Hand-over after the visit to the care-home group

They want a telepresence robot: a wheeled figure with a head that shows the caller's face. Relatives and doctors drive it from a browser, and see, hear and talk through it. Staff have no time to carry a tablet from room to room. We expect to sell 100 a year.

What they need:
- It passes between beds and chairs: at most 460 mm wide and 400 mm deep. It must not loom over a seated resident, so at most 1,150 mm tall, whatever the head does. Its camera must see over a table, so it stays above 750 mm.
- One carer lifts it into a car: 10 kg at most.
- It keeps up with a slow walker, 0.8 m/s, over 12.7 mm door sills and 1:12 ramps. Vinyl floors must not be marked.
- Four hours of calls between charges.
- The caller looks around without turning the whole robot: 60° to each side, 20° up and down.
- It notices walls, glass doors, chair legs and overhanging table edges.
- A passer-by's knock of 50 N on the head does no damage.
- Anyone nearby can stop it with one press, without pushing it over. It then stops within 0.5 m, also if power fails.
- It charges on the docks they already have: 19 V, 4 A, two sprung contacts 72 mm apart and 54 mm above the floor, with a 38 kHz infrared beacon on the centre line, 158 mm up.
- It looks friendly and clean, with no machinery in sight, and can be wiped down.

Cost: €3,000 a robot in parts and assembly, and no more than €15,000 for all tooling.

We have our assembly bench and electronics corner. Around us are the usual suppliers for castings, springs, machining, moulding, pressings, printing, sheet work, plastics forming, tube bending, circuit boards and finishing.

# The design

**Tall, light and on a small footprint**

The brief fights itself. A figure a metre tall on a 400 mm footprint, under 10 kg, is easy to tip. So I put the heavy things low and budget 8.6 kg, with the centre of mass about 286 mm up.

A two-wheeled balancer would be slimmest, but it falls when the stop button cuts its power. I take two driven wheels and two castors. Which end leads is settled by the sill. A 50 mm castor that meets a 12.7 mm step needs a push of 1.8 times its load; a 200 mm wheel climbs it with its own torque. So the big wheels go in front, 330 mm apart, and the castors trail.

With the centre of mass 69 mm behind the axle, each drive wheel carries about 27 N. Climbing the sill takes 27 N × 49 mm = 1.3 N m. Accelerating at 1.5 m/s² up the ramp takes (12.9 + 7.0) N × 0.1 m / 2 = 1.0 N m. A bought 36 mm planetary gear motor rated at 1.5 N m, 2.1 at its current limit, covers both. At 95 rpm the wheel runs at 1 m/s.

The gearhead shouldn't carry the robot. Each wheel sits on its own 10 mm stainless axle in two 6000 bearings, and the wheel's middle plane lies only 3 mm outside the outer bearing's. The tyres are non-marking.

Braking lifts the castors at 9.81 × 69/286 = 2.4 m/s², so the controller ramps at 1.5. Facing down a 1:12 ramp they lift at about 1.5 already. There a tilt sensor with a gyroscope, still to be added to the drive board, must make the controller brake at 0.75, start backward up the ramp no faster than that, and hold the speed to 0.8 m/s, from which the robot stops in 0.8² / (2 × 0.75) = 0.43 m. For harder stops, an acetal skid under each wheel cover's nose, 16 mm off the floor, lands at about 10° of pitch, before the skirt. A third skid behind catches a slight backward lean when the castors are swung forward.

**Four hours without a heavy pack**

I estimate 30 W in a call. A 14.8 V, 10 Ah lithium-ion pack holds 148 Wh, or 4.9 hours. Lead-acid at some 35 Wh/kg would weigh 3.4 kg even for the bare 120 Wh; this pack weighs 0.85. It lies flat behind the motors, on a hatch in the chassis floor, and comes out downward after four screws.

**A frame inside, skins outside**

Load-bearing moulded shells would save parts, but moulds for shells of this size would swallow the tooling budget at 100 robots a year. So a metal frame takes the loads, and the skins carry only themselves, sensors, speakers, switch and charge contacts. The chassis is 2 mm aluminium sheet, laser-cut and folded. A 30 mm square aluminium tube with 2 mm walls rises from it. The 50 N knock at the top of the raised head bends its foot with 50 N × 0.95 m = 47.5 N m, about 28 MPa where it is drilled. Tripled at a hole's edge that is 84, against a yield of 170.

The skins are thermoformed ABS, two white fronts and two black backs, each over one raised tool. This asks for a flat seam, draft on every flank and no undercuts. Formed skins vary, so nylon blocks are first screwed to the frame and then bonded to the skin where it comes to rest.

Pieces with awkward shapes (head, sonar holders, speaker baffle, neck housing) are printed in nylon powder, which needs no tool. Round pieces are turned from bar.

**Seeing glass and table edges**

A laser scanner maps a room well, but sees one level and looks through glass. Sonar sees glass, but coarsely. I use both. The scanner sits ahead of a slim waist, looking out between base and torso. Eight pairs of ultrasonic transducers, the two of each pair aimed 20° apart in height, cover the front, chest and back. Two infrared rangers look up and about 37° forward through the deck for table edges.

**A head that survives a knock**

Putting the head straight on a pan servo is cheapest, but the knock would then go through the servo's output. Instead the head stands on a 7 mm shaft in two ball bearings at the ends of a fixed post, 97 mm apart between centres. The servo drives it from below through an Oldham coupling and feels only torque. With the head tilted up, its top edge is about 163 mm above the post. The knock bends the shaft with 50 × 163 = 8,150 N mm, which on a 7 mm section is about 242 MPa. That is too near the yield of soft stainless, so the shaft is 420 steel, hardened to 48 HRC and ground: it yields at some 1,300 MPa, against 3 × 242 = 726 at its sharp shoulder.

Turning is easy: about 0.5 kg at a radius of gyration of 75 mm, brought to 90°/s in 0.1 s, takes under 0.05 N m of the servo's rated 0.33. A pin stops the pan at 80° each way.

For tilt, a servo on the pin itself would fill the head's floor, where the cables enter. I set it higher and link it by two 20 mm cranks and a push rod. The head overhangs its pin by an estimated 0.11 N m when level and would nod when switched off. A spring of about 8.3 N on a 12.9 mm lever gives 0.107 N m and balances it. A knock turns the servo back only until hard stops in the head's underside take it.

A slip ring isn't needed for 75° each way. Two 5.5 mm cables rise through bores in the post and lie in the head as free loops. The bores are slit at the back, so the cables are pressed in with their plugs on. The trunk from the base runs up behind the scanner's view. Supply, switch and dock leads have plugs of different series, because a swap would do damage.

**Stopping it**

A button pushed sideways high on the body would tip the robot. Mine stands upright on a ledge at the back, its top 651 mm up, and is pressed down. On a level floor a hard 45 N press, even on the button's rear rim, acts at most 69 mm behind the castors: 3.1 N m, against 84 N × 74 mm = 6.2 N m of weight. It cuts the drives and drops relays that brake the motors through resistors; a power failure drops them too.

**Putting it together**

Drives, skids and castors go on the chassis first, then tube, boards, neck and head. The fronts slide on from the front; the scanner comes in from behind. The torso's back carries no leads. The base's back has loops long enough to plug in before it closes. Battery and hatch come last.

**Check against the brief**

- Width: met, 411 mm over the side screws. Depth: about 350 mm over the base, but missed with the head fully up and turned 30°, when its rear corner sticks out: 254 + 155 = 409 mm. The back of the head must be drawn in.
- Height: met, about 1,020 mm with the head fully up. Camera: met, about 860 mm with the head fully down.
- Mass: met by budget, 8.6 kg; the pieces may come to about 9.0, so it is to be weighed. That leaves 1.0 kg for the changes below, whose mass is still to be worked out.
- Speed: met, 1.0 m/s, and 0.8 down a ramp. Ramp: climbing is met on torque. Normal braking on the way down isn't met yet: the model brakes at 1.5 m/s², just where the castors lift, and needs the tilt sensor to halve that; an emergency stop there lands on the skids (see below).
- Sills: the drive wheels climb from rest if the tyres' friction coefficient on the edge is at least 0.56. The castors don't: they need 31 N × 1.77 = 55 N, and the motors push with 42 N at most. Missed from a standstill with the castors against the sill; at a run, to be tested. Two fixed 100 mm omni wheels must replace the castors, set back to the depth limit together with the base's back and its contacts: 31 N × 0.89 = 28 N at most. They reach up through the chassis floor, so the power board must move, and their mounts are to be worked out.
- Marks on vinyl: to be tested.
- Four hours: met by calculation, 4.9 at 30 W. The new brakes may draw 3 W on average, which leaves 148 Wh / 33 W = 4.5; the draw in a call is to be measured. An ageing pack misses four hours once it holds less than 33 W × 4 h = 132 Wh, 89% of new; when that comes is to be worked out, and a larger pack fitted if it is too soon.
- Head: met, 75° to each side and 25° up and down.
- Calls: screen, camera, microphone, speakers and a wireless computer are in the model. The software to drive it from a browser isn't; picture and sound are to be tested with it.
- Obstacles: to be tested, glass doors first.
- Knock: shaft and tube hold by calculation; the printed head, the servos' gears, and whether the robot stays upright, are to be tested. Held steadily, 50 N topples it.
- Stop: one press does it, but the button is at the back, hidden from anyone in front: missed there. A second must stand upright on the chest, between the axles; its ledge, its hold on the frame and a new place for the chest sonar are to be worked out. The press is safe on the level; facing up a 1:12 ramp with the castors swung forward, 45 N straight down would tip it back (5.5 N m against 4.2): missed there. The omni wheels cure that (2.6 against 9.8). I estimate 0.4 m from full speed; to be tested. On a ramp the robot may creep on afterwards: missed there (see below).
- Dock: met in position. The contact strips are 56 × 12 mm, centred on its contacts, with a beacon receiver at 158 mm. Charging while the robot runs is to be tested.
- Looks and wiping: smooth fronts, but the speaker grilles are open and the two neck cables show; the customer must judge.
- Cost and tooling: not costed; both sums must be done before release. Formed skins, folded sheet, printing and bought drives serve them.

Three weak spots I can't accept. A steady push of only 6 to 10 N at the top of the head tips the robot backward; that follows from its height, mass and footprint. With the rear wheels set back, a steady 84 N × 0.14 m / 1.0 m = 12 N still tips it, so how long a 50 N knock it withstands, from any side, must be worked out. The motor brake doesn't hold, so a stopped robot may creep down a ramp. Each drive needs a spring-applied brake that holds its share of a full 10 kg, at least 8.1 N × 0.1 m / 2 = 0.41 N m, which costs running time. Only 23 mm lie between the motors' ends, so the brakes' place is to be worked out too. And facing down a 1:12 ramp an emergency stop lands on the skids. From 0.8 m/s a stop within 0.5 m takes 0.64 m/s², and the castors lift at about 1.5, so resistors and brakes must be matched to keep the rear wheels down and still stop the robot in that distance.

The model that follows doesn't have the omni wheels, the chest button, the brakes, the matched resistors and the tilt sensor yet; each guards against injury, so its release waits for them all.

design.py (build123d, millimetres) builds the pieces and their assembly, and ends with product, the parts list, where each made piece names the folder of its shop programs. Its other words: bodies: what moves as one, the first standing still; joins: how the copies of a body hold; joints: a tree, each at 0 in the pose drawn; loops: pins that close a linkage; rolls: how it runs on the floor; springs: their two ends; cables: drawn only; order: each copy with the way it comes from, and how far; show: about six seconds of the product at work; along: threaded on before the wire is fixed; yearly: how many are made in a year; spec: the ratings, loads, sizes and flows of such a product; drives: what moves each axis. Part 1 of 4:

FILE: design.py
"""Telepresence robot with screen head and waist scanner. It faces -y; y = 0 is the seam of the base."""

import functools
import math

from build123d import *


# ---- Base skin
WALL, BACK_WALL = 3, 2.5  # formed fronts and backs
SEAM, SPOT_FACE = 0.2, 0.3  # each shell ends this far from the seam's plane; the depth of a seat for a screw head
PAST = 14  # the formed bodies run this far past their trimmed rims
SKIRT_Z, DECK_Z, DECK_FALL, WAIST_TOP = 24, 325, 2.5, 372
HALF_WIDTH, COVER_X, BELLY_X = 205, 126, 90
DRAFT, FLANK_DRAFT, COVER_DRAFT, BACK_DRAFT = 3, 4, 25, 34
# Side profiles (y, z) of a wheel cover's outer edge, of its inner edge and of the belly
COVER_OUT = [(-215, 10), (-235, 55), (-240, 95), (-230, 140), (-198, 178), (-146, 202), (-80, 213), (PAST, 220)]
COVER_IN = [(-236, 10), (-252, 56), (-255, 100), (-245, 146), (-208, 195), (-150, 226), (-80, 243), (PAST, 253)]
BELLY = [(-197, 10), (-221, 54), (-227, 96), (-214, 136), (-181, 170), (-138, 191), (-80, 203), (PAST, 209)]
SKIRT_CUT_Z, SKIRT_CUT_Y = 133, -71  # each side's lower rear corner is cut away
# Rows of the bib: z, half width, depth, fullness
BIB = [(120, 178, 219, 2.2), (160, 170, 205, 2.3), (205, 160, 173.5, 2.7), (248, 149, 145.5, 3), (290, 137.5, 126, 3.15), (334, 126, 110, 3.3)]
ARC_R, ARC_Y = 124, -38  # the upright arc that carries the sonars
WAIST = (92, 26, 56, 12)  # half width, depth of the flank, depth, corner radius
SIDE_SCREW_Y, SIDE_SCREW_Z = -36, 153
BACK_Y, BACK_SKIRT_Z, BACK_TUCK, COVER_BACK_R, COVER_FALL = 94, 40, 16, 70, (20, 3)
HUMP = [(190, 165, 86), (334, 125, 58)]  # z, half width, depth of the back behind the bib
HUMP_FALL, WAIST_BACK_Y = 22, 42.5

# ---- Torso skin, along its leaning seam
TORSO_Z, TORSO_LEAN, TORSO_H = 365, 3.5, 429
TORSO_ROWS = [(-PAST, 129, 47, 134, 28), (210, 100, 56, 102, 24), (445, 58, 45, 51, 13)]  # z, half width, depth of the flank, depth, corner radius
TORSO_BACK_Y, TORSO_BACK_FALL = 52.5, 14
VENT_Z, VENTS, VENT_PITCH, VENT = 704, 6, 9, (36, 4)
SHOULDER_Z, SHOULDER_ANGLE, SHOULDER_SEAT = 773, 63, 0.6
COLLAR_SCREW_Z, COLLAR_SCREW_ANGLE, FLANK_SCREW_Z = 775, 48, 745
LAP = 10  # the torso's back seats on tongues that reach this far behind the seam
CUP_D, CUP_H, CUP_EDGE, CUP_SPIGOT, CUP_SINK, CUP_RECESS = 17, 2.6, 1.2, 9, 2, (8.2, 1.4)
MIC_Z, MIC_HOLE = 727, 2
GRILLE_Z, GRILLE_PITCH, GRILLE_D, GRILLE_EAR, GRILLE_EAR_ANGLE = 481, 84, 70, 42, 50
MESH_D, MESH_HOLE, MESH_PITCH, MESH_DEPTH, SPEAKER_SEAT = 50, 3, 4.6, 5, 12
MESH_RING, MESH_RING_HOLES, MESH_RING_DEPTH = 62, 36, 1.5  # the pattern goes on over the grille's rim, blind, so that the baffle stays tight
BAFFLE_SCREWS = [(0, 85), (0, -85), (41, 0), (-41, 0)]
HOOP_Z, BLOCK_X, BLOCK_Z, HOOP_X = 600, 106, 387, 76
BOND, EDGE = 0.1, 0.5  # a glue line, and the chamfer of turned pieces

# ---- Sensors
SONAR_Z, CHEST_SONAR_Z, REAR_SONAR_Z = 292, 657, 500
SONAR_STEP, SONAR_PITCH, SONAR_AIM = 22.5, 24, 10  # degrees between pairs, mm within a pair, degrees up and down
BEZEL_W, BEZEL_H, BEZEL_WAIST_R, BEZEL_DEPTH, BEZEL_EAR, BEZEL_EAR_BACK = 22, 46, 40, 15, 29, 11.1
TRANSDUCER_D, TRANSDUCER_L = 16, 12
SCANNER_Y, SCANNER_W, SCANNER_HOLES, SHELF_Z = -86, 50, 40, 297
RANGER_X, RANGER_Y, RANGER_ANGLE, RANGER, RANGER_HOLES = 67, -86, 20, (29.5, 13, 15), 37
RANGER_AIM, RANGER_FACE, RANGER_EAR = 35, (5, -5.5), 1.5  # aimed ahead of the torso, at table edges; the lenses' y and z under the deck
BEACON_Z, BEACON_SLOT = 158, (12, 4)
PLAY, BACK_PLAY = 0.2, 0.8  # round a piece that shows through a shell, and round one that stands on the frame behind it
BUSH_GRIP = 0.05  # the tilt bushes are this much tight in their reamed seats

# ---- Frame
SHEET, BEND_R = 2, 2
BEND_OUT = SHEET + BEND_R
CLEAR = {2: 2.4, 3: 3.4, 4: 4.5, 5: 5.5}
CLINCH = {4: (5.4, 7.9, 2), 5: (6.4, 8.7, 2)}  # shank, body, height
STANDOFF_D, RIVET_NUT, RIVET_NUT_THREAD = 4.2, (6, 7.5, 9), -3.5  # the rivet nut's body, head and length
PILOT = {2.2: 1.7, 2.9: 2.3}
CHASSIS_Z, CHASSIS_X, CHASSIS_FRONT = 70, 122, -196
FLOOR_Z = CHASSIS_Z + SHEET
SPINE, SPINE_WALL, SPINE_FRONT, SPINE_TOP = 30, 2, -10, 788
SPINE_Y, SPINE_REAR = SPINE_FRONT + SPINE / 2, SPINE_FRONT + SPINE
GUSSET_SCREWS_Z, BULKHEAD_SCREWS_Z, SHELF_SCREWS_Z = (98, 176), (116, 156), (258, 280)
PLATE_SCREWS_Z, HOUSING_SCREWS_Z, WAIST_SPACER_Z, BACK_SPACERS_Z = (398, 497, 594), (710, 738), 346, (400, 680)
GUSSET_FEET = [(26, 0), (26, 66)]
BULKHEAD_FEET = [(100, -21)]
BRIDGE_FEET = [(87, -88), (87, -42)]
BOSS_X, BOSS_Y = 55, -186
REAR_SCREW_X, REAR_SCREW_Z = 80, 86
WING_Y, WING_Z, WING_BEND_Y = 22, 182, 10  # the screw in each flank of the base's back, and where its ear turns in
SKID_CLEAR = 16  # above a 12.7 mm door threshold
SKID_T, SKID_Y, SKID_TOE, SKID_SOLE, SKID_SCREWS = 10, -222, 8, 12, [(-180, 86), (-168, 110)]
TAIL_SKID_Y, TAIL_SKID_D = 76, 22
CASTOR_X, CASTOR_Y, CASTOR_D, CASTOR_TRAIL, CASTOR_HOLES = 78, 44, 50, 23, 48
BATTERY, BATTERY_Y, FOAM, FOAM_FITTED = (148, 73, 38), -65, 3, 2
HATCH_X, HATCH_FRONT, HATCH_REAR = 45, -110, -21  # the screws of the hatch that the battery stands on
BRIDGE_Z, BRIDGE_W, BRIDGE_LIP = CHASSIS_Z + BATTERY[2] + FOAM_FITTED, BATTERY[1] + 1 - 2 * BEND_R, (36, 12)
BOARD_T, BOARD_LIFT = 1.6, 8
DRIVE_BOARD, DRIVE_HOLES = (136, 70), (128, 58)
POWER_BOARD, POWER_HOLES, POWER_AT = (80, 62), (70, 52), (76, 32)
INTERFACE_BOARD, INTERFACE_Z, COMPUTER, COMPUTER_Z, CARD_HOLES = (100, 72), 447, (100, 72), 546, (92, 64)  # Pico-ITX
# Where the boards have their sockets
VH_PITCH, NV_PITCH, MINI_FIT_ROWS = 3.96, 5, 5.5  # JST VH, JST NV and Molex Mini-Fit Jr
POWER_PLUGS = {"battery": (-20, -25), "supply": (22, -25), "dock": (-11, 25), "charger": (-35, -4)}
DRIVE_PLUGS = {"supply": (50, 27), "power": (36, 27), "stop": (-40, 27), "charger": (-54, 18), "trunk": (-12, 28), "beacon": (-64, 15),
               "left motor": (24, -29), "right motor": (-24, -29)}
INTERFACE_PLUGS = {"sonars 1": (-24, -30), "sonars 2": (0, -30), "sonars 3": (24, -30), "trunk": (-44, -13), "speaker 1": (-44, 19), "speaker 2": (-44, 7), "ranger 1": (44, -19), "ranger 2": (44, -8),
                   "beacon": (44, 3), "microphone": (44, 16), "tilt": (-33, 30), "rear sonar": (-22, 30), "computer": (-4, 30), "chest sonar": (16, 30), "pan": (31, 30)}
SWITCH_X, SWITCH_Z, SWITCH_HOLE, DISH_D, DISH_DEPTH = 50, 122, 20, 30, 7  # the power switch lies sunk in a dish
STOP_Y, STOP_Z, STOP_D, STOP_HEAD, STOP_TRAVEL = 75, 612, 22, 30, 5  # the stop button stands upright over the castors, so that a press goes into the floor
STOP_HOUSING, STOP_HOUSING_Z, STOP_SHELF, STOP_BOSS = (68, 102, 8), 605, 4, (12, 10)  # width, height, corner radius
STOP_PILLAR, STOP_PILLARS_Z, STOP_PLATE_W = 20, (542, 666), 40
CONTACT, CONTACT_X, CONTACT_Z, CONTACT_HOLES = (56, 12, 0.8), 36, 54, 44
BLADE, BLADE_R, BLADE_DETENT, BLADE_SLOT = (6.3, 11), 0.8, (1.7, 4.5), (9, 4)  # DIN 46244 tab 6.3 x 0.8; its hole's size and distance from the tip
GROMMET, CHARGE_WAY_Y, PLATE_WAY = (16, 12, 21), 50, (30, 497)  # the grommet's hole, bore and flange

# ---- Wheel drive, along its axle from the gearhead's face
AXLE_Y, WHEEL_D, WHEEL_W, TRACK = -122, 200, 28, 330
MOTOR_D, MOTOR_BOSS, MOTOR_PCD, MOTOR_SHAFT, MOTOR_SHAFT_L, GEARHEAD_L, MOTOR_L = 36, 22, 28, 8, 20, 39.5, 110.5
FLANGE_D, FLANGE_T, FLANGE_WEB, FLANGE_PCD, REGISTER_D = 62, 6, 3, 50, 38
HOUSING_D, HOUSING_FLANGE, HOUSING_END = 34, 12, 46
WHEEL_BEARING, WHEEL_RINGS = (10, 26, 8), (15.1, 21)  # 6000
BEARINGS_Z, CLIP_GROOVE = (24, 36), (27.2, 1.3)  # DIN 472
COUPLING_D, COUPLING_Z, SET_SCREW, SET_SCREW_Z, AXLE_END = 20, (5, 22), (5, 6), 15.5, 59.5
KEY, KEY_Z, KEY_DEPTH, KEY_TOP = (10, 3, 3), 52, 1.8, 6.4  # DIN 6885 A
HUB_D, HUB_NOSE, HUB_PILOT, HUB_PCD, HUB_Z = 44, 14.8, 20, 32, (44, 47, 53, 60)
WEB_T = 4

# ---- Neck
NECK_Y, POST_W, POST_T, POST_Z, POST_TOP = 31, 42, 18, 752, 854
POST_SCREW_X, POST_SCREWS_Z, CABLE_X, CABLE_BORE = 8, (762, 780), 14.5, 8
CABLE_D, CABLE_SLIT, CABLE_MOUTH = 5.5, 5, 11  # the head's cables are pressed into their bores from behind
PAN_BEARING, PAN_RINGS = (7, 14, 5), (9.4, 12)  # 687
HORN_Z, HORN_D, HORN_PCD, PAN_SHANK = 732, 21, 15, 9
DISC_D, DISC_T, TONGUE, PAN_HUB_Z, PAN_HUB_CORE, PAN_HUB_SCREW = 20, 8, (5.5, 3.3), (740.5, 743, 751.5), 15, (4, 6)  # Oldham coupling
PAN_STOP, STOP_PIN, STOP_PIN_R, STOP_PIN_OUT = 80, (3, 12), 10, 5  # the hub meets its pin at this angle each way
SERVO, SERVO_AXIS, SERVO_DOWN, SERVO_EAR, SERVO_HORN = (40.4, 20, 36.7), 10.1, 26.7, 2.5, 16.6
SERVO_HOLES = [(x, y) for x in (-34.85, 14.65) for y in (-5, 5)]
TILT_Z, PAN_RANGE, TILT_RANGE = 886, 75, 25  # the controller's ranges each way

# ---- Head, about the tilt axis
KNUCKLE_W, KNUCKLE_R, KNUCKLE_DROP, SHAFT_END, KNUCKLE_SCREW, KNUCKLE_SCREW_Z, TAIL_T, EYE_R = 12, 8, 22, -8, (4, 5), -15, 4, 4
PIN_D, PIN_L, BUSH_D, CHEEK_X, CHEEK_T = 5, 24, 7, 7.1, 4
CRANK, CRANK_ANGLE, TILT_SERVO = 20, 35, (-14, 48)
ANCHOR, ANCHOR_GROOVE, ANCHOR_Z, SPRING_BAR, SPRING_BAR_D = (4, 16), (2.8, 1.6), 13, (-46, 30), 4  # the balance spring's two ends
SPRING_WIRE, SPRING_D, SPRING_COILS, SPRING_STRETCH = 1, 8, 23.25, 6.5  # the quarter coil crosses its hooks
HEAD_WALL, FACE_Y, FACE_HALF = 2.4, -75, 66
FACE_BOW = [(-20, 23), (120, 4)]  # z, and how far the face's middle stands ahead of its edges
# Rows of the head: y, top, bottom, half width, height of the knee, half width of the underside
HEAD_ROWS = [(-102, 111, 2, 65, 22, 42), (-75, 110, -4, 66, 21, 43), (-45, 108, -9, 68, 22, 44), (-10, 104, -11, 70, 27, 44), (25, 100, -11, 70, 32, 44), (55, 96, -2, 69, 41, 45), (78, 93, 36, 66, 58, 48)]
HEAD_SEAM = [(-58, -14), (-42, 8), (-5, 29), (40, 47), (84, 72)]
SCREEN_Z, SCREEN, SCREEN_ACTIVE, SCREEN_FRAME = 63, (121, 76, 4), (108, 65), (116, 74)  # 5 inch panel
CHIN = [(58, 26), (38, 20), (20, 10), (0, 4.5)]
LENS_Y, LENS_Z, LENS_D = -95, 16, 12
RING_D, RING_H, RING_EDGE, RING_BORE, RING_SPIGOT, RING_SINK = 19, 3, 2, 12.5, 16, 3.5
CAMERA_Y, CAMERA_HOLES, MACRO, MACRO_X, MACRO_Y, MACRO_Z = -72, 25, (8.5, 8.5, 4), 24, -86, 21.5
BEZEL_BACK, BEZEL_BOSS, FRAME_FRONT, BAR_T = -71, (36, 14), -52, 3
BEZEL_LUG, LUG, LUG_Y, STRUT_KNEE = (24, 103.7), (8, 5, 9), -66.5, (-60, -45, 58)  # the face's upper fixing, above the screen; a strut's front, back and z
CAP_D, CAP_T, CAP_Y = 28, 1.5, -24
FRAME_FEET, FRAME_Z = [(20, -32), (20, 32)], -3
TOWER_X, TOWER_Y, TOWER_Z = 30, 44, 60
FLOOR_RIB_W, FLOOR_RIB_Z, STOP_RIB_W, STOP_RIB_Y = 12, -5, 17, 10  # ribs across the underside's floor, and from them round the ends of the knuckle's slot
SWEEP_R, SWEEP_W, SWEEP_ANGLE = 24, 11, 50  # the two arcs in which the head turns past its cables
USB_HUB, USB_HUB_AT, USB_HUB_HOLES, USB_HUB_LIFT = (36, 26), (-30, 44), [(14, 9), (14, -9), (-5, -9)], 3

UP, DOWN = (Align.CENTER, Align.CENTER, Align.MIN), (Align.CENTER, Align.CENTER, Align.MAX)
X, Y, Z = Vector(1, 0, 0), Vector(0, 1, 0), Vector(0, 0, 1)
SIDES = (1, -1)
TORSO = Location((0, 0, TORSO_Z), (-TORSO_LEAN, 0, 0))
HEAD = Pos(0, NECK_Y, TILT_Z)


# ======== Helpers


def tan(degrees):
    return math.tan(math.radians(degrees))


def both(points):
    """The points and their mirror images across x = 0."""
    return [(side * x, *rest) for side in SIDES for x, *rest in points]


def symmetric(half):
    """A closed outline from its right half."""
    return half + [(-x, y) for x, y in half[::-1] if x]


def square(pitch_x, pitch_y):
    return [(a * pitch_x / 2, b * pitch_y / 2) for a in SIDES for b in SIDES]


def bolt_circle(diameter):
    return [polar(diameter / 2, 45 + 90 * k) for k in range(4)]


def at(origin, axis, x_dir=None):
    return Plane(origin, x_dir=x_dir, z_dir=axis).location


def spot(body, origin, way):
    """The place where a line from inside leaves a skin: z points out and x is level."""
    hits = [hit for face in body.faces() for hit in face.find_intersection_points(Axis(origin, way))]
    point, normal = max(hits, key=lambda hit: hit[0].dot(way))
    normal = normal if normal.dot(way) > 0 else -normal
    return at(point, normal, Z.cross(normal))


def curve(points):
    return Edge.make_spline(points, parameters=list(range(len(points))))


def off_rim(edges):
    """The edges that do not lie in the plane where a formed body ends."""
    return ShapeList(e for e in edges if abs(abs(e.center().Y) - PAST) > 1 or e.bounding_box().size.Y > 1)


# ======== Skin: solid bodies from which the shells are cut; inset gives the room inside


def side_profile(x, points, inset):
    line = curve([Vector(x, y, z) for y, z in points])
    spots = [line.param_at_point(Vector(x, y, z)) for y, z in points]
    moved = [line @ u + (line % u).cross(X) * inset for u in spots]
    moved[-1] = Vector(x, PAST, moved[-1].Z)
    foot = Vector(x, PAST, inset - 2)
    return Wire([curve(moved), Edge.make_line(moved[-1], foot), Edge.make_line(foot, moved[0])])


def bow(z, half, flank, depth, corner, count=32):
    """Points of a section with two flanks and a bowed front."""
    shoulder, rear = half - flank * tan(FLANK_DRAFT), half + PAST * tan(FLANK_DRAFT)
    with BuildSketch() as section:
        with BuildLine():
            Polyline((-shoulder, -flank), (-rear, PAST), (rear, PAST), (shoulder, -flank))
            ThreePointArc((shoulder, -flank), (0, -depth), (-shoulder, -flank))
        make_face()
        fillet(section.vertices().filter_by(lambda v: v.Y < 0), corner)
    line = Wire(off_rim(section.edges()))
    points = [line @ (k / count) + Z * z for k in range(count + 1)]
    return points if points[0].X < 0 else points[::-1]


def shield(z, half, depth, fullness, count=16):
    """Points of a section of the bib: half a superellipse that narrows forward, for draft."""
    points = []
    for k in range(count + 1):
        c, s = polar(1, 180 - 180 * k / count)
        reach = (abs(c) ** fullness + abs(s) ** fullness) ** (-1 / fullness)
        points.append(Vector((half + 1) * reach * c * (1 - 0.055 * reach * s), PAST - (depth + PAST) * reach * s, z))
    return points


def lofted(sections, inset):
    """A solid through level sections, closed behind the rim."""
    wires = []
    for k, points in enumerate(sections):
        below, above = sections[max(k - 1, 0)], sections[min(k + 1, len(sections) - 1)]
        moved = []
        for i, point in enumerate(points):
            along = points[min(i + 1, len(points) - 1)] - points[max(i - 1, 0)]
            normal = along.cross(above[i] - below[i]).normalized()
            level = Vector(normal.X, normal.Y * (0 < i < len(points) - 1), 0)
            moved.append(point - level * (inset / level.dot(normal)))
        wires.append(Wire([curve(moved), Edge.make_line(moved[-1], moved[0])]))
    return Solid.make_loft(wires)


@functools.cache
def drum_body(inset):
    """Both wheel covers and the belly between them."""
    right = [(BELLY_X + inset / 3, BELLY, inset), (COVER_X + inset / 4, COVER_IN, 1.1 * inset), (HALF_WIDTH + 3, COVER_OUT, inset)]
    with BuildPart() as drum:
        add(Solid.make_loft([side_profile(*row) for row in both(right)[:2:-1] + right], ruled=True))
        with BuildSketch(Plane.XY.offset(-10)):
            Polygon(*symmetric([(HALF_WIDTH - inset + y * tan(DRAFT), y) for y in (-270, 20)]), align=None)
        extrude(amount=300, mode=Mode.INTERSECT)
        for x, radius in ((HALF_WIDTH - 8, 7 - inset), (COVER_X, 12 - inset), (BELLY_X, 10 + inset)):
            fillet([e for e in drum.edges() if e.geom_type != GeomType.LINE and e.length > 300 and abs(abs(e.center().X) - x) < 7], radius)
    return drum.part


@functools.cache
def bib_body(inset):
    """The bib with its sonar arc, the deck and the waist."""
    with BuildPart() as bib:
        add(lofted([shield(*row) for row in BIB], inset))
        with BuildSketch(Plane.XY.offset(190)):
            with Locations((0, ARC_Y)):
                Circle(ARC_R - inset)
                Rectangle(300, 150, align=(Align.CENTER, Align.MAX), mode=Mode.INTERSECT)
        extrude(amount=140)
        split(bisect_by=Plane((0, 0, DECK_Z), z_dir=(0, -tan(DECK_FALL), 1)).offset(-inset), keep=Keep.BOTTOM)
        fillet(off_rim(bib.faces().sort_by(Axis.Z)[-1].edges()), 5 - inset)
        deck, waist = bib.part, lofted([bow(z, *WAIST) for z in (DECK_Z - 20, WAIST_TOP + PAST)], inset)
        add(waist)
        fillet(off_rim(new_edges(deck, waist, combined=bib.part)), 3 + inset)
    return bib.part


@functools.cache
def base_body(inset):
    with BuildPart() as base:
        add(drum_body(inset))
        add(bib_body(inset))
        fillet(off_rim(new_edges(drum_body(inset), bib_body(inset), combined=base.part)), 3 + inset)
    return base.part


@functools.cache
def torso_loft(inset):
    return lofted([bow(*row) for row in TORSO_ROWS], inset)


@functools.cache
def torso_body(inset):
    with BuildPart() as torso:
        add(torso_loft(inset))
        split(bisect_by=Plane((0, 0, TORSO_H), z_dir=(0, -tan(TORSO_LEAN), 1)).offset(-inset), keep=Keep.BOTTOM)
        fillet(off_rim(torso.faces().sort_by(Axis.Z)[-1].edges()), 6 - inset)
    return torso.part


def stern(rows, inset, corner):
    """A back through rows (z, half width at the seam, depth): slanted flanks and a flat rear."""
    with BuildPart() as back:
        for z, half, depth in rows:
            with BuildSketch(Plane.XY.offset(z)):
                Polygon(*symmetric([(half - 1.21 * inset - y * tan(BACK_DRAFT), y) for y in (-PAST, depth - inset)]), align=None)
        loft()
        fillet([e for e in back.edges() if e.center().Y > 0 and e.bounding_box().size.Z > 20], corner - inset)
    return back.part


def tail_profile(x, top, fall, inset):
    """Side profile of the back of a wheel cover."""
    rise, cone = tan(fall), (COVER_IN[-1][1] - COVER_OUT[-1][1]) / (HALF_WIDTH - COVER_X)
    top -= inset * math.sqrt(1 + rise**2 + cone**2)
    with BuildSketch(Plane.YZ.offset(x)) as profile:
        Polygon((-PAST, 14 + inset), (BACK_Y - inset, 20 + inset), (BACK_Y - inset, top - (BACK_Y - inset) * rise), (-PAST, top + PAST * rise), align=None)
        fillet(profile.vertices().group_by(Axis.X)[-1].sort_by(Axis.Y)[-1], COVER_BACK_R - inset)
    return profile.sketch.face().outer_wire()


@functools.cache
def tail_body(inset):
    """The back of both wheel covers."""
    right = [(COVER_X - 10, COVER_IN[-1][1] + 3, COVER_FALL[0]), (HALF_WIDTH + 14, COVER_OUT[-1][1] - 6, COVER_FALL[1])]
    with BuildPart() as tail:
        rolled = Solid.make_loft([tail_profile(*row, inset) for row in both(right)[:1:-1] + right], ruled=True)
        add(rolled)
        with BuildPart(mode=Mode.INTERSECT) as flanks:
            for y in (-PAST - 2, BACK_Y + 2):
                half = HALF_WIDTH - 1.12 * inset - y * tan(COVER_DRAFT)
                with BuildSketch(Plane.XZ.offset(-y)) as outline:
                    Polygon(*symmetric([(half - SKIRT_CUT_Z * tan(BACK_TUCK), 0), (half, SKIRT_CUT_Z), (half, 300)]), align=None)
                    fillet(outline.vertices().group_by(Axis.Y)[1], 40)
            loft(ruled=True)
        fillet(off_rim(new_edges(rolled, flanks.part, combined=tail.part)).filter_by(lambda e: e.bounding_box().min.Y > -PAST + 1 or e.center().Z > SKIRT_CUT_Z), 8 - inset)
    return tail.part


@functools.cache
def base_back_body(inset):
    with BuildPart() as hump:
        add(stern(HUMP, inset, 24))
        split(bisect_by=Plane((0, 0, DECK_Z), z_dir=(0, tan(HUMP_FALL), 1)).offset(-inset), keep=Keep.BOTTOM)
        fillet(off_rim(hump.faces().sort_by(Axis.Z)[-1].edges()), 6 - inset)
    with BuildPart() as back:
        add(tail_body(inset))
        add(hump.part)
        add(stern([(z, WAIST[0], WAIST_BACK_Y) for z in (DECK_Z - 40, WAIST_TOP + PAST)], inset, 16))
        floor = DISH_D / 2 + inset * tan(22.5)
        with Locations(rear(SWITCH_X, BACK_Y - DISH_DEPTH - inset, SWITCH_Z)):
            Cone(floor, floor + 2 * DISH_DEPTH, 2 * DISH_DEPTH, align=UP, mode=Mode.SUBTRACT)
        bottom, mouth = back.edges(Select.LAST).filter_by(GeomType.CIRCLE).sort_by(SortBy.RADIUS)
        fillet(bottom, 3 + inset)
        fillet(back.edges().filter_by(GeomType.CIRCLE).sort_by_distance(mouth.center())[0], 6 - inset)
    return back.part


@functools.cache
def torso_back_body(inset):
    lean = math.radians(TORSO_LEAN)
    with BuildPart() as back:
        add(stern([(z, half, (TORSO_BACK_Y - inset - z * math.sin(lean)) / math.cos(lean) + inset) for z, half, *_ in TORSO_ROWS], inset, 14))
        split(bisect_by=Plane((0, 0, TORSO_H), z_dir=(0, tan(TORSO_BACK_FALL), 1)).offset(-inset), keep=Keep.BOTTOM)
        fillet(off_rim(back.faces().sort_by(Axis.Z)[-1].edges()), 6 - inset)
    return back.part


@functools.cache
def torso_room(inset):
    """The room inside the closed torso, as far as its tongues reach behind the seam."""
    with BuildPart() as room:
        add(torso_loft(inset))
        with BuildPart(mode=Mode.SUBTRACT):
            Box(400, 2 * PAST, 1000, align=(Align.CENTER, Align.MIN, Align.CENTER))
            add(torso_back_body(BACK_WALL + BOND), mode=Mode.SUBTRACT)
        split(bisect_by=Plane.XZ.offset(-LAP), keep=Keep.TOP)
    return room.part


def head_section(y, top, bottom, half, knee, foot):
    """A section of the head, drawn by the control points of its right half."""
    poles = [(0, bottom), (0.3 * foot, bottom), (foot - 9, bottom), (foot + 7, bottom + 1), (half - 1, knee - 8), (half, knee + 8), (half, (top + knee) / 2),
             (half, top - 18), (half, top - 1.5), (half - 16, top - 1.1), (half / 3, top), (0, top)]
    knots = [0] * 3 + list(range(len(poles) - 2)) + [len(poles) - 3] * 3
    return Wire([Edge.make_bspline([(side * x, y, z) for x, z in poles][::side], knots, 3) for side in SIDES])


def face_body(inset):
    """All that lies behind the bowed face."""
    with BuildPart() as block:
        for z, ahead in FACE_BOW:
            radius = (FACE_HALF**2 + ahead**2) / (2 * ahead)
            middle = FACE_Y - ahead + 1.01 * inset
            end = middle + radius - inset - math.sqrt((radius - inset) ** 2 - 74**2)
            with BuildSketch(Plane.XY.offset(z)):
                with BuildLine():
                    ThreePointArc((-74, end), (0, middle), (74, end))
                    Polyline((74, end), (74, 100), (-74, 100), (-74, end))
                make_face()
        loft()
    return block.part


@functools.cache
def head_body(inset):
    sections = []
    for k, (y, top, bottom, half, knee, foot) in enumerate(HEAD_ROWS):
        before, after = HEAD_ROWS[max(k - 1, 0)], HEAD_ROWS[min(k + 1, len(HEAD_ROWS) - 1)]
        steep = math.hypot(1, (after[2] - before[2]) / (after[0] - before[0]))
        sections.append(head_section(y, top - inset, bottom + inset * steep, half - inset, knee + inset * steep / 2, foot - inset / 2))
    with BuildPart() as head:
        add(Solid.make_loft(sections))
        add(face_body(inset), mode=Mode.INTERSECT)
        split(bisect_by=Plane.XZ.offset(-HEAD_ROWS[-1][0] + inset + 0.01), keep=Keep.TOP)
        ends = head.faces().sort_by(Axis.Y)
        fillet(ends[0].edges() + ends[-1].edges(), 4.5 - inset)
    return head.part


# ======== Places on the skin


def torso_spot(z, turn=0):
    """The place on the torso's front at a height above the floor, in the torso's own frame."""
    line = Axis((0, 10, z), Vector(*polar(1, turn - 90))).located(TORSO.inverse())
    return spot(torso_body(0), line.position, line.direction)


def arc_place(turn):
    """A place on the sonar arc, so many degrees from the front."""
    out = Vector(*polar(1, turn - 90))
    return at(Vector(0, ARC_Y, SONAR_Z) + out * ARC_R, out, Z.cross(out))


def rear(x, y, z):
    """A place on a face that looks backward."""
    return at((x, y, z), Y, -X)


def front(x, y, z):
    return at((x, y, z), -Y, X)


HOLDERS = [arc_place(2 * SONAR_STEP * k) for k in (-1, 0, 1)]
PAIRS = [HOLDERS[1].inverse() * arc_place(side * SONAR_STEP / 2) for side in SIDES]  # in a holder
ARC_SCREWS = [spot(bib_body(0), (0, ARC_Y, SONAR_Z), Plane(arc_place(SONAR_STEP * k)).z_dir) for k in range(-3, 4)]  # on each side of each pair
AIMS = [Pos(0, side * SONAR_PITCH / 2, -0.8) * Rot(-side * SONAR_AIM, 0, 0) for side in SIDES]  # in a pair
RANGERS = [Pos(side * RANGER_X, RANGER_Y) * Rot(0, 0, side * RANGER_ANGLE) for side in SIDES]
RANGER_SEAT = Location((0, *RANGER_FACE), (RANGER_AIM, 0, 0)) * Pos(0, 0, -RANGER[2])  # in a holder
RANGER_EARS = [Pos(side * RANGER_HOLES / 2, 0, RANGER_EAR) for side in SIDES]
SIDE_SCREWS = [spot(drum_body(0), (0, SIDE_SCREW_Y, SIDE_SCREW_Z), X * side) for side in SIDES]
BEACON = front(0, spot(base_body(0), (0, 0, BEACON_Z), -Y).position.Y, BEACON_Z)
REAR_BEACON = rear(0, BACK_Y, BEACON_Z)  # watches the dock while the robot backs on to it
CHEST, MIC, GRILLES = torso_spot(CHEST_SONAR_Z), torso_spot(MIC_Z), torso_spot(GRILLE_Z)
SHOULDERS = [torso_spot(SHOULDER_Z, side * SHOULDER_ANGLE) for side in SIDES]
COLLAR_SCREWS = [torso_spot(COLLAR_SCREW_Z, side * COLLAR_SCREW_ANGLE) for side in SIDES]
FLANK_SCREWS = [torso_spot(FLANK_SCREW_Z, side * 90) for side in SIDES]
GRILLE_SCREWS = [spot(torso_body(0), (GRILLES * Pos(x, y, -30)).position, Plane(GRILLES).z_dir) for x, y in BAFFLE_SCREWS]
REAR_SONAR = TORSO.inverse() * rear(0, TORSO_BACK_Y, REAR_SONAR_Z)
BEZEL_SCREWS = [Pos(0, side * BEZEL_EAR) for side in SIDES]
BASE_BACK_SCREWS = [*[rear(side * REAR_SCREW_X, BACK_Y, REAR_SCREW_Z) for side in SIDES], rear(0, WAIST_BACK_Y, WAIST_SPACER_Z)]
WING_SCREWS = [at((side * (HALF_WIDTH - WING_Y * tan(COVER_DRAFT)), WING_Y, WING_Z), (side, tan(COVER_DRAFT), 0)) for side in SIDES]
TORSO_BACK_SCREWS = [rear(0, TORSO_BACK_Y, z) for z in BACK_SPACERS_Z]
CONTACTS = [rear(side * CONTACT_X, BACK_Y, CONTACT_Z) for side in SIDES]
CONTACT_SCREWS = [place * Pos(side * CONTACT_HOLES / 2, 0) for place in CONTACTS for side in SIDES]
BLADES = [place * Pos(0, CONTACT[1] / 2 + BLADE_R + CONTACT[2] / 2) for place in CONTACTS]
SWITCH = rear(SWITCH_X, BACK_Y - DISH_DEPTH, SWITCH_Z)


# ======== Formed shells. Openings are (name, place, outline, start above the place, depth below it), holes (place, diameter)


def bezel_outline(places=(Location(),), grow=0):
    """Two round ends with a slight waist between them."""
    end, hollow, rise = BEZEL_W / 2 + grow, BEZEL_WAIST_R - grow, (BEZEL_H - BEZEL_W) / 2
    blend = math.asin(rise / (end + hollow))
    x, y = end * math.cos(blend), rise - end * math.sin(blend)
    with BuildSketch() as bezel:
        with BuildLine():
            for side in SIDES:
                ThreePointArc((side * x, side * y), (0, side * (rise + end)), (-side * x, side * y))
                RadiusArc((side * x, -side * y), (side * x, side * y), hollow)
        make_face()
    with BuildSketch() as outline:
        with Locations(*[(place.position.X, 0) for place in places]):
            add(bezel.sketch)
    return outline.sketch


def grille_outline(grow=0):
    """Two discs, each with one pointed ear."""
    with BuildSketch() as outline:
        for side in SIDES:
            centre, radius = Vector(0, side * GRILLE_PITCH / 2), GRILLE_D / 2 + grow
            ear = Vector(*polar(1, 180 + GRILLE_EAR_ANGLE)) * side
            with Locations(centre):
                Circle(radius)
            with Locations(Location(centre + ear * (GRILLE_EAR - 1), (0, 0, GRILLE_EAR_ANGLE + 90 * side))):
                Circle(5 + grow)
                with BuildSketch(mode=Mode.PRIVATE) as root:
                    Polygon(polar(5 + grow, 30), polar(5 + grow, 150), (-15 - grow, -16), (15 + grow, -16), align=None)
                add(root.sketch)
        fillet(outline.vertices().filter_by(lambda v: abs(math.hypot(v.X, abs(v.Y) - GRILLE_PITCH / 2) - GRILLE_D / 2 - grow) < 0.01 and abs(v.Y) < GRILLE_PITCH / 2 - 1), 8 - grow)
    return outline.sketch


def window(width, height, radius=2, centres=((0, 0),)):
    with BuildSketch() as outline:
        with Locations(*centres):
            RectangleRounded(width, height, radius)
    return outline.sketch


def disc(diameter):
    with BuildSketch() as outline:
        Circle(diameter / 2)
    return outline.sketch


def stop_housing_outline(grow=0):
    width, height, corner = STOP_HOUSING
    return window(width + 2 * grow, height + 2 * grow, corner + grow)


SKIRT_CUT = front(0, 0, SKIRT_CUT_Z) * Rot(90 + math.degrees(math.atan2(SKIRT_CUT_Z - SKIRT_Z, -SKIRT_CUT_Y)), 0, 0)  # its z points into the scrap


def base_openings():
    deck = Pos(0, 0, DECK_Z)
    return [*[("outer sonar slots", place, bezel_outline(PAIRS, PLAY), 2, 11) for place in HOLDERS[::2]],
            ("middle sonar slots", HOLDERS[1], bezel_outline(PAIRS, PLAY), 2, 11),
            ("beacon slot", BEACON, window(*BEACON_SLOT, 1.9), 3, 7),
            ("scanner opening", deck * Pos(0, SCANNER_Y), window(SCANNER_W + 3, SCANNER_W + 3, 5.5), 0, 10),
            *[("ranger window", deck * place, window(RANGER[0] + 2, RANGER[1] + 2), 0, 10) for place in RANGERS]]


def base_holes():
    return [*[(place, CLEAR[4]) for place in SIDE_SCREWS], *[(place, CLEAR[2]) for place in ARC_SCREWS]]


def torso_openings():
    return [*[("shoulder seat", place, disc(CUP_D + 1), 2, SHOULDER_SEAT) for place in SHOULDERS], *[("shoulder hole", place, disc(CUP_SPIGOT + PLAY), 2, 7) for place in SHOULDERS],
            ("post notch", TORSO.inverse() * Pos(0, NECK_Y, TORSO_Z + TORSO_H), window(POST_W + 2, POST_T + 2), 2, 12),
            ("grille openings", GRILLES, grille_outline(PLAY), 2, 13), ("sonar slot", CHEST, bezel_outline(grow=PLAY), 2, 7)]


def torso_holes():
    return [(MIC, MIC_HOLE), *[(place, CLEAR[2]) for place in GRILLE_SCREWS + COLLAR_SCREWS], *[(CHEST * place, CLEAR[2]) for place in BEZEL_SCREWS], *[(place, CLEAR[3]) for place in FLANK_SCREWS]]


def base_back_openings():
    return [("beacon slot", REAR_BEACON, window(*BEACON_SLOT, 1.9), 1, BACK_WALL + 2), ("switch hole", SWITCH, disc(SWITCH_HOLE), 1, BACK_WALL + 2),
            *[("blade slot", place, window(*BLADE_SLOT, 1.9), 1, BACK_WALL + 2) for place in BLADES]]


def base_back_holes():
    return [*[(place, CLEAR[4]) for place in BASE_BACK_SCREWS + WING_SCREWS], *[(place, CLEAR[3]) for place in CONTACT_SCREWS]]


def torso_back_openings():
    vents = window(*VENT, 1.9, [(0, k * VENT_PITCH) for k in range(VENTS)])
    return [("sonar slot", REAR_SONAR, bezel_outline(grow=BACK_PLAY), 1, BACK_WALL + 2), ("vents", TORSO.inverse() * rear(0, TORSO_BACK_Y, VENT_Z), vents, 1, BACK_WALL + 2),
            *[("seat for a back screw", TORSO.inverse() * place, disc(8.5), 1, SPOT_FACE) for place in TORSO_BACK_SCREWS],
            ("stop housing window", TORSO.inverse() * rear(0, TORSO_BACK_Y, STOP_HOUSING_Z), stop_housing_outline(BACK_PLAY), 1, BACK_WALL + 2),
            ("post notch", TORSO.inverse() * front(0, NECK_Y + POST_T / 2 + 1, TORSO_Z + TORSO_H - 4), window(POST_W + 2, 34, 7), 18, 0)]


def torso_back_holes():
    return [(TORSO.inverse() * place, CLEAR[4]) for place in TORSO_BACK_SCREWS]


def formed_shell(body, wall, half, low, high, openings, holes):
    """The skin of a body on one side of the seam, trimmed, routed and drilled."""
    with BuildPart() as shell:
        add(body(0))
        add(body(wall), mode=Mode.SUBTRACT)
        with Locations((0, SEAM if half == Align.MIN else -SEAM, low)):
            Box(500, 300, high - low, align=(Align.CENTER, half, Align.MIN), mode=Mode.INTERSECT)
        for _, place, outline, above, depth in openings:
            extrude(place * Pos(0, 0, -depth) * outline, amount=above + depth, dir=Plane(place).z_dir, mode=Mode.SUBTRACT)
        for place, diameter in holes:
            with Locations(place):
                Cylinder(diameter / 2, 4 * wall, mode=Mode.SUBTRACT)
    return shell.part


def make_base_shell():
    with BuildPart() as shell:
        add(formed_shell(base_body, WALL, Align.MAX, SKIRT_Z, WAIST_TOP, base_openings(), base_holes()))
        split(bisect_by=Plane(SKIRT_CUT), keep=Keep.BOTTOM)
    return shell.part


def make_torso_shell():
    return formed_shell(torso_body, WALL, Align.MAX, 0, TORSO_H + 5, torso_openings(), torso_holes())


def make_base_back():
    return formed_shell(base_back_body, BACK_WALL, Align.MIN, BACK_SKIRT_Z, WAIST_TOP, base_back_openings(), base_back_holes())


def make_torso_back():
    return formed_shell(torso_back_body, BACK_WALL, Align.MIN, 0, TORSO_H + 5, torso_back_openings(), torso_back_holes())


def make_torso_floor():
    """Closes the torso above the scanner and round the waist; its two horns seat the back."""
    rim = section(torso_loft(WALL + BOND), Plane.XY.offset(WALL)).face().outer_wire().edges().sort_by(SortBy.LENGTH)[-1]
    points = [(p.X, p.Y) for p in (rim @ (k / 36) for k in range(37))]
    seam = abs(points[0][0]) - PAST * tan(FLANK_DRAFT) - BOND
    with BuildPart() as floor:
        with BuildSketch() as plan:
            with BuildLine():
                for k in range(0, 36, 2):
                    ThreePointArc(*points[k:k + 3])
                Line(points[-1], points[0])
            make_face()
            Polygon(*symmetric([(seam - y * tan(BACK_DRAFT), y) for y in (-200, LAP)]), align=None, mode=Mode.INTERSECT)
            with BuildLine():
                shoulder = (WAIST[0] + 1, -WAIST[1] - 1)
                Polyline((-shoulder[0], shoulder[1]), (-shoulder[0], PAST), (shoulder[0], PAST), shoulder)
                ThreePointArc(shoulder, (0, -WAIST[2] - 1.5), (-shoulder[0], shoulder[1]))
            make_face(mode=Mode.SUBTRACT)
            fillet(plan.vertices().filter_by(lambda v: abs(v.Y - shoulder[1]) < 0.01 and abs(v.X) < shoulder[0] + 1), WAIST[3])
        extrude(amount=WALL)
    return floor.part


def insert_hole(place, depth=8):
    """The room for an M4 heat-set insert, to be subtracted."""
    return place * Solid.make_cylinder(2.5, depth + 2, Plane.XY.offset(-depth))


def make_floor_block():
    """Screwed to the board plate, and bonded there to the torso's floor as the shell goes on."""
    with BuildPart() as block:
        with BuildSketch(Plane.YZ):
            Polygon((SPINE_FRONT - SHEET, TORSO_Z), (SPINE_FRONT - SHEET, BLOCK_Z + 7), (SPINE_FRONT - 14, BLOCK_Z + 7), (SPINE_FRONT - 30, TORSO_Z + 10), (SPINE_FRONT - 30, TORSO_Z), align=None)
        extrude(amount=7, both=True)
        split(bisect_by=Plane(TORSO).offset(WALL), keep=Keep.TOP)
        add(insert_hole(rear(0, SPINE_FRONT - SHEET, BLOCK_Z)), mode=Mode.SUBTRACT)
    return block.part


def make_torso_hoop():
    """A rib that is screwed to the board plate and bonded there into the torso shell; its ends reach on into the back."""
    face, end = SPINE_FRONT - SHEET, HOOP_X + 8
    with BuildPart() as hoop:
        with Locations((0, face, HOOP_Z)):
            Box(240, 100, 12, align=(Align.CENTER, Align.MAX, Align.CENTER))
        add(TORSO * torso_loft(WALL + 6), mode=Mode.SUBTRACT)
        for side in SIDES:
            with BuildSketch(Plane.XY.offset(HOOP_Z)):
                Polygon(*[(side * x, y) for x, y in ((HOOP_X - 6, face - 14), (120, face - 14), (120, 40), (end, 40), (end, face), (HOOP_X - 6, face))][::side], align=None)
            extrude(amount=6, both=True)
            add(insert_hole(rear(side * HOOP_X, face, HOOP_Z)), mode=Mode.SUBTRACT)
        add(TORSO * torso_room(WALL + BOND), mode=Mode.INTERSECT)
    return hoop.part


def make_shell_boss():
    """Screwed to the chassis, and bonded there into the belly as the shell goes on."""
    with BuildPart() as boss:
        with BuildSketch(Plane.YZ):
            Polygon((BOSS_Y + 7, FLOOR_Z), (BOSS_Y + 7, FLOOR_Z + 12), (-230, FLOOR_Z + 36), (-230, FLOOR_Z), align=None)
        extrude(amount=8, both=True)
        add(drum_body(WALL + BOND), mode=Mode.INTERSECT)
        add(insert_hole(at((0, BOSS_Y, FLOOR_Z), -Z)), mode=Mode.SUBTRACT)
    return boss.part


def transducer_seats(pairs):
    """The rooms for the transducers and for their pins, to be subtracted."""
    with BuildPart() as seat:
        with Locations((0, 0, -TRANSDUCER_L)):
            Cylinder(TRANSDUCER_D / 2 + BOND, 2 * TRANSDUCER_L, align=UP)
            Cylinder(6.5, 8, align=DOWN)
    return [pair * aim * seat.part for pair in pairs for aim in AIMS]


def sonar_holder(place, screws):
    """Two bezels on a plate that lies inside the sonar arc, with a strap that reaches its screws."""
    axis, local = Location((0, 0, -ARC_R), (90, 0, 0)), place.inverse()
    ends = [(local * screw).position.X for screw in (screws[0], screws[-1])]
    with BuildPart() as holder:
        extrude(Pos(0, 0, -BEZEL_DEPTH - 3) * bezel_outline(PAIRS), amount=BEZEL_DEPTH + 5)
        with Locations(axis):
            Cylinder(ARC_R + 0.6, 60, rotation=(0, 0, -90), mode=Mode.INTERSECT)
        with BuildPart():
            with Locations((sum(ends) / 2, 0, 0)):
                Box(ends[1] - ends[0] + 5, 8, 30, align=DOWN)
            with Locations(axis):
                Cylinder(ARC_R - WALL - 8, 60, rotation=(0, 0, -90), mode=Mode.SUBTRACT)
            Box(2 * PAIRS[0].position.X, BEZEL_H - 16, 12, align=DOWN)
            add(local * bib_body(WALL), mode=Mode.INTERSECT)
        add(transducer_seats(PAIRS), mode=Mode.SUBTRACT)
        with Locations(*[local * screw for screw in screws]):
            Cylinder(PILOT[2.2] / 2, 40, mode=Mode.SUBTRACT)
    return holder.part


def make_middle_sonar_holder():
    return sonar_holder(HOLDERS[1], ARC_SCREWS[2:5])

def make_left_sonar_holder():
    return sonar_holder(HOLDERS[2], ARC_SCREWS[5:])


def make_right_sonar_holder():
    with BuildPart() as holder:
        add(make_left_sonar_holder().mirror(Plane.YZ))
    return holder.part


def make_sonar_bezel():
    with BuildPart() as bezel:
        extrude(Pos(0, 0, -BEZEL_DEPTH) * bezel_outline(), amount=BEZEL_DEPTH + 0.6)
        chamfer(bezel.faces().sort_by(Axis.Z)[-1].edges(), 0.4)
        with BuildSketch(Plane.XY.offset(-WALL - 0.1)):
            SlotCenterToCenter(2 * BEZEL_EAR, 7, rotation=90)
        extrude(amount=WALL + 0.1 - BEZEL_EAR_BACK)
        add(transducer_seats([Location()]), mode=Mode.SUBTRACT)
        with Locations(*BEZEL_SCREWS):
            Cylinder(PILOT[2.2] / 2, 40, mode=Mode.SUBTRACT)
    return bezel.part


def make_ranger_holder():
    """A frame that is bonded under a window of the deck, with two slanted posts for the ranger's ears."""
    with BuildPart() as holder:
        with BuildSketch():
            with Locations((0, 2.5)):
                RectangleRounded(RANGER_HOLES + 9, 29, 3)
                Rectangle(RANGER[0] + 0.5, 20, mode=Mode.SUBTRACT)
        extrude(amount=-2)
        with Locations(*[RANGER_SEAT * ear for ear in RANGER_EARS]):
            Cylinder(3.3, 24, align=UP)
            Cylinder(PILOT[2.9] / 2, 10, align=UP, mode=Mode.SUBTRACT)
        split(bisect_by=Plane.XY, keep=Keep.BOTTOM)
    return holder.part


SPEAKERS = [Pos(0, side * GRILLE_PITCH / 2, -SPEAKER_SEAT) for side in SIDES]
SPEAKER_HOLES = square(42, 42)
MESH_HOLES = [hole for i in range(-5, 6) for j in range(-5, 6) if (hole := X * MESH_PITCH * i + Vector(*polar(MESH_PITCH, 60)) * j).length < MESH_D / 2 - 4]


def make_speaker_baffle():
    """Both grilles, which show through the shell, with the speakers' seats behind them."""
    local = GRILLES.inverse()
    with BuildPart() as baffle:
        extrude(Pos(0, 0, -SPEAKER_SEAT) * grille_outline(), amount=SPEAKER_SEAT + 3)
        add(local * torso_loft(-0.5), mode=Mode.INTERSECT)
        with BuildPart(mode=Mode.SUBTRACT):
            with Locations(*SPEAKERS):
                with PolarLocations(MESH_RING / 2, MESH_RING_HOLES):
                    Cylinder(MESH_HOLE / 2, SPEAKER_SEAT + 3, align=UP)
            add(local * torso_loft(MESH_RING_DEPTH - 0.5), mode=Mode.SUBTRACT)
        with BuildPart():
            with BuildSketch(Plane.XY.offset(-SPEAKER_SEAT)):
                SlotCenterToCenter(2 * BAFFLE_SCREWS[0][1], 9, rotation=90)
                Rectangle(30, 24)
            extrude(amount=SPEAKER_SEAT)
            with BuildSketch(Plane.XY.offset(-SPEAKER_SEAT - 5)):
                SlotCenterToCenter(2 * BAFFLE_SCREWS[2][0], 10)
            extrude(amount=SPEAKER_SEAT + 5)
            add(local * torso_loft(WALL), mode=Mode.INTERSECT)
        with Locations(*SPEAKERS):
            Cylinder(MESH_D / 2 - 2, SPEAKER_SEAT - MESH_DEPTH - 1.6, align=UP, mode=Mode.SUBTRACT)
            with Locations((0, 0, SPEAKER_SEAT - MESH_DEPTH)):
                Cone(MESH_D / 2 - 1, MESH_D / 2 + 2, 8, align=UP, mode=Mode.SUBTRACT)
            with Locations(*SPEAKER_HOLES):
                Cylinder(PILOT[2.9] / 2, 8.3, align=UP, mode=Mode.SUBTRACT)
            with Locations(*MESH_HOLES):
                Cylinder(MESH_HOLE / 2, SPEAKER_SEAT, align=UP, mode=Mode.SUBTRACT)
        with Locations(*[local * place for place in GRILLE_SCREWS]):
            Cylinder(PILOT[2.2] / 2, 20, align=DOWN, mode=Mode.SUBTRACT)
    return baffle.part


def turned(profile):
    """The half section of a round piece, from (diameter, z) corners."""
    with BuildSketch(Plane.XZ) as half:
        Polygon(*[(d / 2, z) for d, z in profile], align=None)
    return half.sketch


def rims(builder, *circles):
    """The round edges at the given (diameter, z)."""
    return [e for e in builder.edges().filter_by(GeomType.CIRCLE) if any(abs(2 * e.radius - d) < 0.005 and abs(e.arc_center.Z - z) < 0.005 and math.hypot(e.arc_center.X, e.arc_center.Y) < 0.005 for d, z in circles)]


def make_shoulder_cup():
    floor, recess = CUP_H - CUP_RECESS[1], CUP_RECESS[0]
    with BuildPart() as cup:
        revolve(turned([(CLEAR[4], -CUP_SINK), (CUP_SPIGOT, -CUP_SINK), (CUP_SPIGOT, 0), (CUP_D, 0), (CUP_D, CUP_H), (recess, CUP_H), (recess, floor), (CLEAR[4], floor)]), Axis.Z)
        chamfer(rims(cup, (CUP_D, CUP_H)), CUP_EDGE)
        chamfer(rims(cup, (CUP_SPIGOT, -CUP_SINK)), EDGE)
    return cup.part


def make_charge_contact():
    """Its blade is bent in through the base's back and takes the lead's receptacle, so that the current passes no screw and no plastic holds its pressure."""
    width, length = BLADE
    with BuildPart() as contact:
        with BuildSketch():
            RectangleRounded(*CONTACT[:2], 3)
            with GridLocations(CONTACT_HOLES, 0, 2, 1):
                Circle(CLEAR[3] / 2, mode=Mode.SUBTRACT)
        extrude(amount=CONTACT[2])
        corner, flange = bend(Plane.XY, (width / 2, CONTACT[1] / 2), (-width / 2, CONTACT[1] / 2), -90, CONTACT[2], BLADE_R)
        add(corner)
        with BuildSketch(flange) as blade:
            Rectangle(width, length, align=Align.MIN)
            chamfer(blade.vertices().group_by(Axis.Y)[-1], 1)
            with Locations((width / 2, length - BLADE_DETENT[1])):
                Circle(BLADE_DETENT[0] / 2, mode=Mode.SUBTRACT)
        extrude(amount=CONTACT[2])
    return contact.part


# ======== Head


def below_seam(lift):
    """All that belongs to the black underside."""
    with BuildPart() as region:
        with BuildSketch(Plane.YZ):
            with BuildLine():
                line = Spline(*[(y, z + lift) for y, z in HEAD_SEAM])
                Polyline(line @ 1, (HEAD_SEAM[-1][0], -30), (HEAD_SEAM[0][0], -30), line @ 0)
            make_face()
        extrude(amount=90, both=True)
    return region.part


def face_outline(grow=0):
    """The screen's dark frame with the chin under it."""
    width, height = SCREEN_FRAME
    with BuildSketch() as outline:
        with BuildLine():
            chin = Spline(*symmetric(CHIN))
            Polyline(chin @ 1, (-width / 2, SCREEN_Z + height / 2), (width / 2, SCREEN_Z + height / 2), chin @ 0)
        make_face()
        fillet(outline.vertices(), 2)
        if grow:
            offset(amount=grow)
    return outline.sketch


CAP = spot(head_body(0), (0, CAP_Y, SCREEN_Z), Z) * Pos(0, 0, -1.1)
TOWERS = both([(TOWER_X, TOWER_Y)])
BEZEL_BOSSES = [rear(x, FRAME_FRONT, z) for x, z in both([BEZEL_BOSS])]
LUGS = [rear(x, LUG_Y, z) for x, z in both([BEZEL_LUG])]


def make_head_shell():
    with BuildPart() as shell:
        add(head_body(0))
        add(head_body(HEAD_WALL), mode=Mode.SUBTRACT)
        add(below_seam(0.3), mode=Mode.SUBTRACT)
        extrude(front(0, BEZEL_BACK, 0) * face_outline(0.3), amount=30, dir=-Y, mode=Mode.SUBTRACT)
        with BuildPart():
            with Locations(*[(x, y, TOWER_Z) for x, y in TOWERS]):
                Cone(4, 6, 50, align=UP)
                Cylinder(PILOT[2.9] / 2, 10, align=UP, mode=Mode.SUBTRACT)
            add(head_body(HEAD_WALL / 2), mode=Mode.INTERSECT)
        with Locations(CAP):
            Cylinder(CAP_D / 2 + BOND, 5, align=UP, mode=Mode.SUBTRACT)
    return shell.part


def make_head_underside():
    feet = both(FRAME_FEET)
    with BuildPart() as underside:
        add(head_body(0))
        add(head_body(HEAD_WALL), mode=Mode.SUBTRACT)
        add(below_seam(0), mode=Mode.INTERSECT)
        with BuildPart():
            with Locations(*[(x, y, TOWER_Z) for x, y in TOWERS]):
                Cylinder(6.2, 80, align=DOWN)
            for x, y in TOWERS:
                with BuildSketch(Plane.YZ.offset(x)):
                    Polygon((y, TOWER_Z), (y - 6, TOWER_Z - 10), (y - 16, -8), (y - 16, -20), (y, -20), align=None)  # rib
                extrude(amount=1.5, both=True)
            with Locations(*[(x, y, FRAME_Z) for x, y in feet]):
                Cylinder(5.2, 12, align=DOWN)
            with BuildSketch(Plane.XY.offset(FLOOR_RIB_Z)):
                for (_, y), reach in zip(FRAME_FEET, (FRAME_FEET[0][0], TOWER_X + 4)):
                    with Locations((0, y)):
                        Rectangle(2 * reach, FLOOR_RIB_W)  # from foot to foot, and at the back on to the towers
                    with Locations((0, (y + math.copysign(STOP_RIB_Y, y)) / 2)):
                        Rectangle(STOP_RIB_W, abs(y) - STOP_RIB_Y)  # backs the tilt's stop
            extrude(amount=-10)
            add(head_body(HEAD_WALL / 2), mode=Mode.INTERSECT)
        with Locations(*[(x, y, TOWER_Z - 3) for x, y in TOWERS], *[(x, y, FRAME_Z - 3) for x, y in feet]):
            Cylinder(3.5, 80, align=DOWN, mode=Mode.SUBTRACT)
            Cylinder(CLEAR[3] / 2, 3, align=UP, mode=Mode.SUBTRACT)
        with BuildSketch(Plane.XY.offset(-20)):
            RectangleRounded(KNUCKLE_W + 2, 31, 2)  # its ends stop the tilt just past the controller's range
        extrude(amount=20, mode=Mode.SUBTRACT)
        for middle in (0, 180):
            with BuildSketch(Plane.XY.offset(-20)) as sweep:
                SlotArc(CenterArc((0, 0), SWEEP_R, middle - SWEEP_ANGLE, 2 * SWEEP_ANGLE), SWEEP_W)
            whole, cutter = underside.part, extrude(sweep.sketch, amount=20, dir=Z, mode=Mode.PRIVATE)
            add(cutter, mode=Mode.SUBTRACT)
            fillet(new_edges(whole, cutter, combined=underside.part).filter_by(lambda e: e.geom_type != GeomType.LINE), 1)  # the cable slides on round lips
    return underside.part


def make_screen_bezel():
    """The screen's recess and the hollow chin; it carries the screen and both cameras, and is screwed on below and above the screen."""
    back, posts = front(0, BEZEL_BACK, 0), [rear(side * CAMERA_HOLES / 2, CAMERA_Y, LENS_Z + 2) for side in SIDES]
    with BuildPart() as bezel:
        extrude(back * face_outline(), amount=30, dir=-Y)
        add(face_body(-0.3), mode=Mode.INTERSECT)
        with BuildSketch(Plane(back)):
            with Locations((0, SCREEN_Z)):
                RectangleRounded(SCREEN[0] - 2, SCREEN[1], 4)
            Polygon(*symmetric([(30, 3), (44, 9), (52, 28)]), align=None)
        extrude(amount=1.5)
        with BuildPart(mode=Mode.SUBTRACT):
            with BuildSketch(Plane(back)):
                Polygon(*symmetric([(8, CHIN[-1][1] + 2.5), (20, 12), (32, 19), (32, SCREEN_Z - SCREEN_ACTIVE[1] / 2 - 2.5)]), align=None)
            extrude(amount=30)
            add(face_body(2), mode=Mode.INTERSECT)
        with BuildPart():
            with Locations(*posts):
                Cylinder(2.6, 30, align=DOWN)
            with Locations(rear(MACRO_X, MACRO_Y, MACRO_Z)):
                Box(MACRO[0] + 1, MACRO[1] + 1, 10, align=DOWN)
            add(face_body(1), mode=Mode.INTERSECT)
        with Locations(front(0, LENS_Y, LENS_Z)):
            Cylinder(RING_D / 2, 4, align=DOWN)
            Cylinder(RING_SPIGOT / 2 + BOND, 12, mode=Mode.SUBTRACT)
        with Locations(*BEZEL_BOSSES):
            Cylinder(3.5, FRAME_FRONT - BEZEL_BACK, align=DOWN)
            Cylinder(PILOT[2.9] / 2, 9, align=DOWN, mode=Mode.SUBTRACT)
        with Locations(*LUGS):
            Box(*LUG, align=DOWN)
            with Locations((0, -LUG[1] / 2, BEZEL_BACK - LUG_Y)):
                Box(2 * LUG[0], LUG[1] + 2, LUG[2] + BEZEL_BACK - LUG_Y, align=DOWN)  # its root in the top rail
        with Locations(*posts, *LUGS):
            Cylinder(PILOT[2.2] / 2, 8, align=DOWN, mode=Mode.SUBTRACT)
        with Locations(front(0, BEZEL_BACK, SCREEN_Z)):
            Box(SCREEN_ACTIVE[0] + 1, SCREEN_ACTIVE[1] + 1, 30, align=UP, mode=Mode.SUBTRACT)
        with Locations(front(MACRO_X, MACRO_Y, MACRO_Z)):
            Cylinder(1.2, 12, align=UP, mode=Mode.SUBTRACT)  # for the close-focus camera
    return bezel.part


def make_camera_ring():
    with BuildPart() as ring:
        revolve(turned([(RING_BORE, -RING_SINK), (RING_SPIGOT, -RING_SINK), (RING_SPIGOT, 0), (RING_D, 0), (RING_D, RING_H), (RING_BORE, RING_H)]), Axis.Z)
        chamfer(rims(ring, (RING_D, RING_H)), RING_EDGE)
        chamfer(rims(ring, (RING_SPIGOT, -RING_SINK)), EDGE)
    return ring.part


def make_head_cap():
    with BuildPart() as cap:
        Cylinder(CAP_D / 2, CAP_T, align=UP)
    return cap.part


TAIL = polar(CRANK, CRANK_ANGLE)
TAIL_FACE = TAIL_T - KNUCKLE_W / 2  # the tail's and the crank's faces lie in one plane
TILT_SERVO_PLACE = at((TAIL_FACE - SERVO_HORN, *TILT_SERVO), X, Y)
USB_HUB_PLACE = at((CHEEK_X + CHEEK_T + USB_HUB_LIFT, *USB_HUB_AT), X, Y)
